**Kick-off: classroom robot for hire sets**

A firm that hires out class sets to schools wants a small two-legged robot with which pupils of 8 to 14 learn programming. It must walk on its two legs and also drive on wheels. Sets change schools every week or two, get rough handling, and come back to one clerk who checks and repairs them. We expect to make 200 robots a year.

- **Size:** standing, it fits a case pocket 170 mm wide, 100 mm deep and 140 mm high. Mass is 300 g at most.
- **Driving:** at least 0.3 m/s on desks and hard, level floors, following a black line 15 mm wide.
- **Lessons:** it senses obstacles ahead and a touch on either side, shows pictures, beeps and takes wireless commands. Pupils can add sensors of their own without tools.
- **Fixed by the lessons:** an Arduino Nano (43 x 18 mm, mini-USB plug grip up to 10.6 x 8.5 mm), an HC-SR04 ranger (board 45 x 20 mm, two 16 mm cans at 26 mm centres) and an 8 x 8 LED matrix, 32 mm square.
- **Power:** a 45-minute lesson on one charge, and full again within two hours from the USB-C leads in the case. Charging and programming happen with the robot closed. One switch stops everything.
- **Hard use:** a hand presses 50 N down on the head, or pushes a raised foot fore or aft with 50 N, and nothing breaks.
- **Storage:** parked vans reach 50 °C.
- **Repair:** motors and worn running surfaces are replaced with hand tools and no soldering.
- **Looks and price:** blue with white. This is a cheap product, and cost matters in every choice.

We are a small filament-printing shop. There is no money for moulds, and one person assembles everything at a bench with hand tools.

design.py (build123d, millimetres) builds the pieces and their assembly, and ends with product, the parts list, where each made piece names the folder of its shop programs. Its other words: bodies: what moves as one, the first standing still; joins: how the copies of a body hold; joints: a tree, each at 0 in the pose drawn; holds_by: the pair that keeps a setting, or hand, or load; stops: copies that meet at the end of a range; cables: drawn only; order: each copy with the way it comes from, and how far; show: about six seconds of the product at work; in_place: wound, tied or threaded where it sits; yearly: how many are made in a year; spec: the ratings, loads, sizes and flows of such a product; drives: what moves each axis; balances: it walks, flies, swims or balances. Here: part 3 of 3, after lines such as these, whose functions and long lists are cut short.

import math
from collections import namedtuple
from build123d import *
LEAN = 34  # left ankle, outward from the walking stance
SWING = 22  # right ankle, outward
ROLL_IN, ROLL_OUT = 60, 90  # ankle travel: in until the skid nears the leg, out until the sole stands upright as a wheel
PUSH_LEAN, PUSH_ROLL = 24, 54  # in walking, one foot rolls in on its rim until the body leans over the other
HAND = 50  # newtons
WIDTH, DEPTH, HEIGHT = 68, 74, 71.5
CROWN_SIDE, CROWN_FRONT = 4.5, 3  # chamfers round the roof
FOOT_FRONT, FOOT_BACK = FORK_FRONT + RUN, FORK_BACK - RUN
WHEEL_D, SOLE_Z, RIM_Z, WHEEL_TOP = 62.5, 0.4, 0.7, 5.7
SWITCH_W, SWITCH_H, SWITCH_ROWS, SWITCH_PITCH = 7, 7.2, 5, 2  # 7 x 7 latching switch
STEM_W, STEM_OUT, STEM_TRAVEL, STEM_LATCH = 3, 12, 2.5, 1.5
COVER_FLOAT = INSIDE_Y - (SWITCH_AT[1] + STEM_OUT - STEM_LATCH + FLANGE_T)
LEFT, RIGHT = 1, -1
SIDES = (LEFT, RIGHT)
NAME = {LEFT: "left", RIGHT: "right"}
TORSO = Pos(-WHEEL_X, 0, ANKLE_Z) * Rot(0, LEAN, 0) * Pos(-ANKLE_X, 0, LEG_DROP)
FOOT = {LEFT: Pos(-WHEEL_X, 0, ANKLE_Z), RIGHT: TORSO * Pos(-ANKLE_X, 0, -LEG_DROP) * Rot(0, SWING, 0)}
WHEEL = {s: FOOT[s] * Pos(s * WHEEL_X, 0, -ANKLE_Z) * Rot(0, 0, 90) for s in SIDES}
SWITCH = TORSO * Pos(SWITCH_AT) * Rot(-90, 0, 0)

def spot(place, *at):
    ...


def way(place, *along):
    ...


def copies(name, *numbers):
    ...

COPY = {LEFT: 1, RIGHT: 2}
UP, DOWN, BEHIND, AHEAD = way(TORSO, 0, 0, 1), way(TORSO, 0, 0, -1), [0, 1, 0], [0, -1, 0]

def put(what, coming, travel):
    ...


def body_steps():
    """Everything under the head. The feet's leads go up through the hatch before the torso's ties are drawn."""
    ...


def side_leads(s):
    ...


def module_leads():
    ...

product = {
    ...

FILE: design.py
    "joints": [
        {"name": "left wheel", "type": "hinge", "on": "left wheel", "moves": "left foot", "at": spot(WHEEL[LEFT], 0, 0, WHEEL_TOP), "axis": [0, 0, 1]},
        {"name": "left ankle", "type": "hinge", "on": "left foot", "moves": "torso", "at": spot(FOOT[LEFT], 0, 0, 0), "axis": BEHIND,
         "range": [-ROLL_IN - LEAN, ROLL_OUT - LEAN]},
        {"name": "right ankle", "type": "hinge", "on": "torso", "moves": "right foot", "at": spot(FOOT[RIGHT], 0, 0, 0), "axis": BEHIND,
         "range": [-ROLL_IN - SWING, ROLL_OUT - SWING]},
        {"name": "right wheel", "type": "hinge", "on": "right foot", "moves": "right wheel", "at": spot(WHEEL[RIGHT], 0, 0, WHEEL_TOP), "axis": way(WHEEL[RIGHT], 0, 0, 1)},
        {"name": "switch", "type": "slide", "on": "torso", "moves": "stem", "at": spot(SWITCH, 0, 0, SWITCH_H), "axis": AHEAD,
         "range": [-STEM_LATCH, STEM_TRAVEL - STEM_LATCH], "holds_by": ["Switch stem-1", "Switch body-1"]},
        # The button only lies against the stem, and can slide out until its flange meets the wall.
        {"name": "button", "type": "slide", "on": "stem", "moves": "button", "at": spot(SWITCH, 0, 0, STEM_OUT), "axis": AHEAD,
         "range": [-COVER_FLOAT, 0], "holds_by": "hand"},
    ],
    "stops": [
        *[{"joint": "switch", "at": at, "between": ["Switch stem-1", "Switch body-1"]} for at in (-STEM_LATCH, STEM_TRAVEL - STEM_LATCH)],
        {"joint": "button", "at": 0, "between": ["Switch cover-1", "Switch stem-1"]},
        {"joint": "button", "at": -COVER_FLOAT, "between": ["Switch cover-1", "Torso-1"]},
    ],
    # Peak is the servo's stall torque, rated half of it.
    "drives": [
        *[{"joint": f"{NAME[s]} ankle", "by": [f"Ankle servo-{COPY[s]}", f"Ankle output-{COPY[s]}"], "rated": 0.09, "peak": 0.18, "speed": 500, "brake": False} for s in SIDES],
        *[{"joint": f"{NAME[s]} wheel", "by": [f"Wheel servo-{COPY[s]}", f"Wheel output-{COPY[s]}"], "rated": 0.07, "peak": 0.14, "speed": 660, "brake": False} for s in SIDES],
    ],
    "balances": True,
    # Rails
    #   7.4 V: battery, 2.4 A at most -> battery plug -> fuse F1 -> transistor Q1 -> converter plug and the controller's VIN.
    #          The switch (0.1 A) pulls Q1's gate low; it is the stop, and cuts drives and controller together.
    #          When off, it grounds the controller's reset pin instead, because a programming lead can still feed the controller.
    #   8.4 V, 0.4 A: USB-C socket in the back -> charger -> charger plug -> F1 -> battery, with the head on and the switch off
    #   5 V, 3 A (4 A peak): converter -> converter plug -> C1 -> four servos (3 A if all stall), matrix and line sensors.
    #   5 V, 0.1 A: the controller's own regulator -> ranger, touch sensors, radio.
    # Each servo holds its own motor driver, has no brake, and takes its pulse by its three-wire lead:
    #   left wheel D2, left ankle D3, right wheel D10, right ankle D11.
    # Other leads: line sensors A6 and A7 (three wires each, beside the servo leads), touch sensors D7 and A2 (three wires),
    #   matrix D4 to D6 (five), ranger D8 and D9 (four), radio A0 and A1 (four), buzzer A3 (two).
    # The spare strip bears ground, 5 V, 3.3 V, AREF, I2C (A4, A5), D12, D13, D0 and D1.
    # Every lead's plug on the shield is keyed, and those of one size have supply and ground in the same ways, so a swap harms nothing.
    # Only the switch's has its ground in way 3 instead of 4, so its plug and header are marked alike.
    # The leads of ranger, radio and touch boards are crossed to their modules' own order of pins.
    "cables": [*side_leads(LEFT), *side_leads(RIGHT), *module_leads()],
    # The head is built lying on its roof. Its three leads are plugged with the body held 80 mm over it, and fold into it as the body comes down.
    "order": [
        {"put": ["Head-1"]},
        *[{"put": [f"Touch sensor-{COPY[s]}"], "path": [way(TORSO, -10 * s, 0, 0), list(Vector(DOWN) * 25)]} for s in SIDES],
        {"group": "eyes", "steps": [
            {"put": ["Eye panel-1"]},
            put(["Ranger board-1", *copies("Ranger can", 1, 2), *copies("Ranger mesh", 1, 2)], BEHIND, 15),
            put("Ranger header-1", BEHIND, 10), put("Ranger plug-1", BEHIND, 10)]},
        put("@eyes", DOWN, 35),
        {"put": ["Cable tie-3"], "in_place": "tied"},
        {"group": "body", "steps": body_steps()},
        put("@body", DOWN, 35),
    ],
    "show": [
        {"light": True, "seconds": 0.2},
        {"move": {"left wheel": 40}, "seconds": 0.6},
        {"move": {"left ankle": PUSH_LEAN - LEAN, "right ankle": -PUSH_ROLL - SWING}, "seconds": 0.6},
        {"move": {"left ankle": -LEAN, "right ankle": -SWING}, "seconds": 0.6},
        {"move": {"left ankle": PUSH_LEAN - LEAN, "right ankle": -PUSH_ROLL - SWING}, "seconds": 0.6},
        {"move": {"left ankle": 0, "right ankle": 0}, "seconds": 0.6},
        {"move": {"left wheel": 80}, "seconds": 0.6},
        {"move": {"left wheel": 20, "right ankle": ROLL_OUT - SWING}, "seconds": 0.8},
        {"move": {"right wheel": 720}, "seconds": 1.2, "steady": True},
        {"move": {"left wheel": 0, "right ankle": 0}, "seconds": 0.6},
    ],
    "spec": {"grams": 300, "volts": 7.4, "loads": [
        {"on": "Head-1", "newtons": HAND, "way": [0, 0, -1], "at": spot(TORSO, CROWN_SIDE - WIDTH / 2, 0, HEIGHT)},
        *[{"on": "Right foot-1", "newtons": HAND, "way": along, "at": spot(FOOT[RIGHT], 0, y, 0)} for along, y in ((BEHIND, FOOT_FRONT), (AHEAD, FOOT_BACK))],
    ]},
}
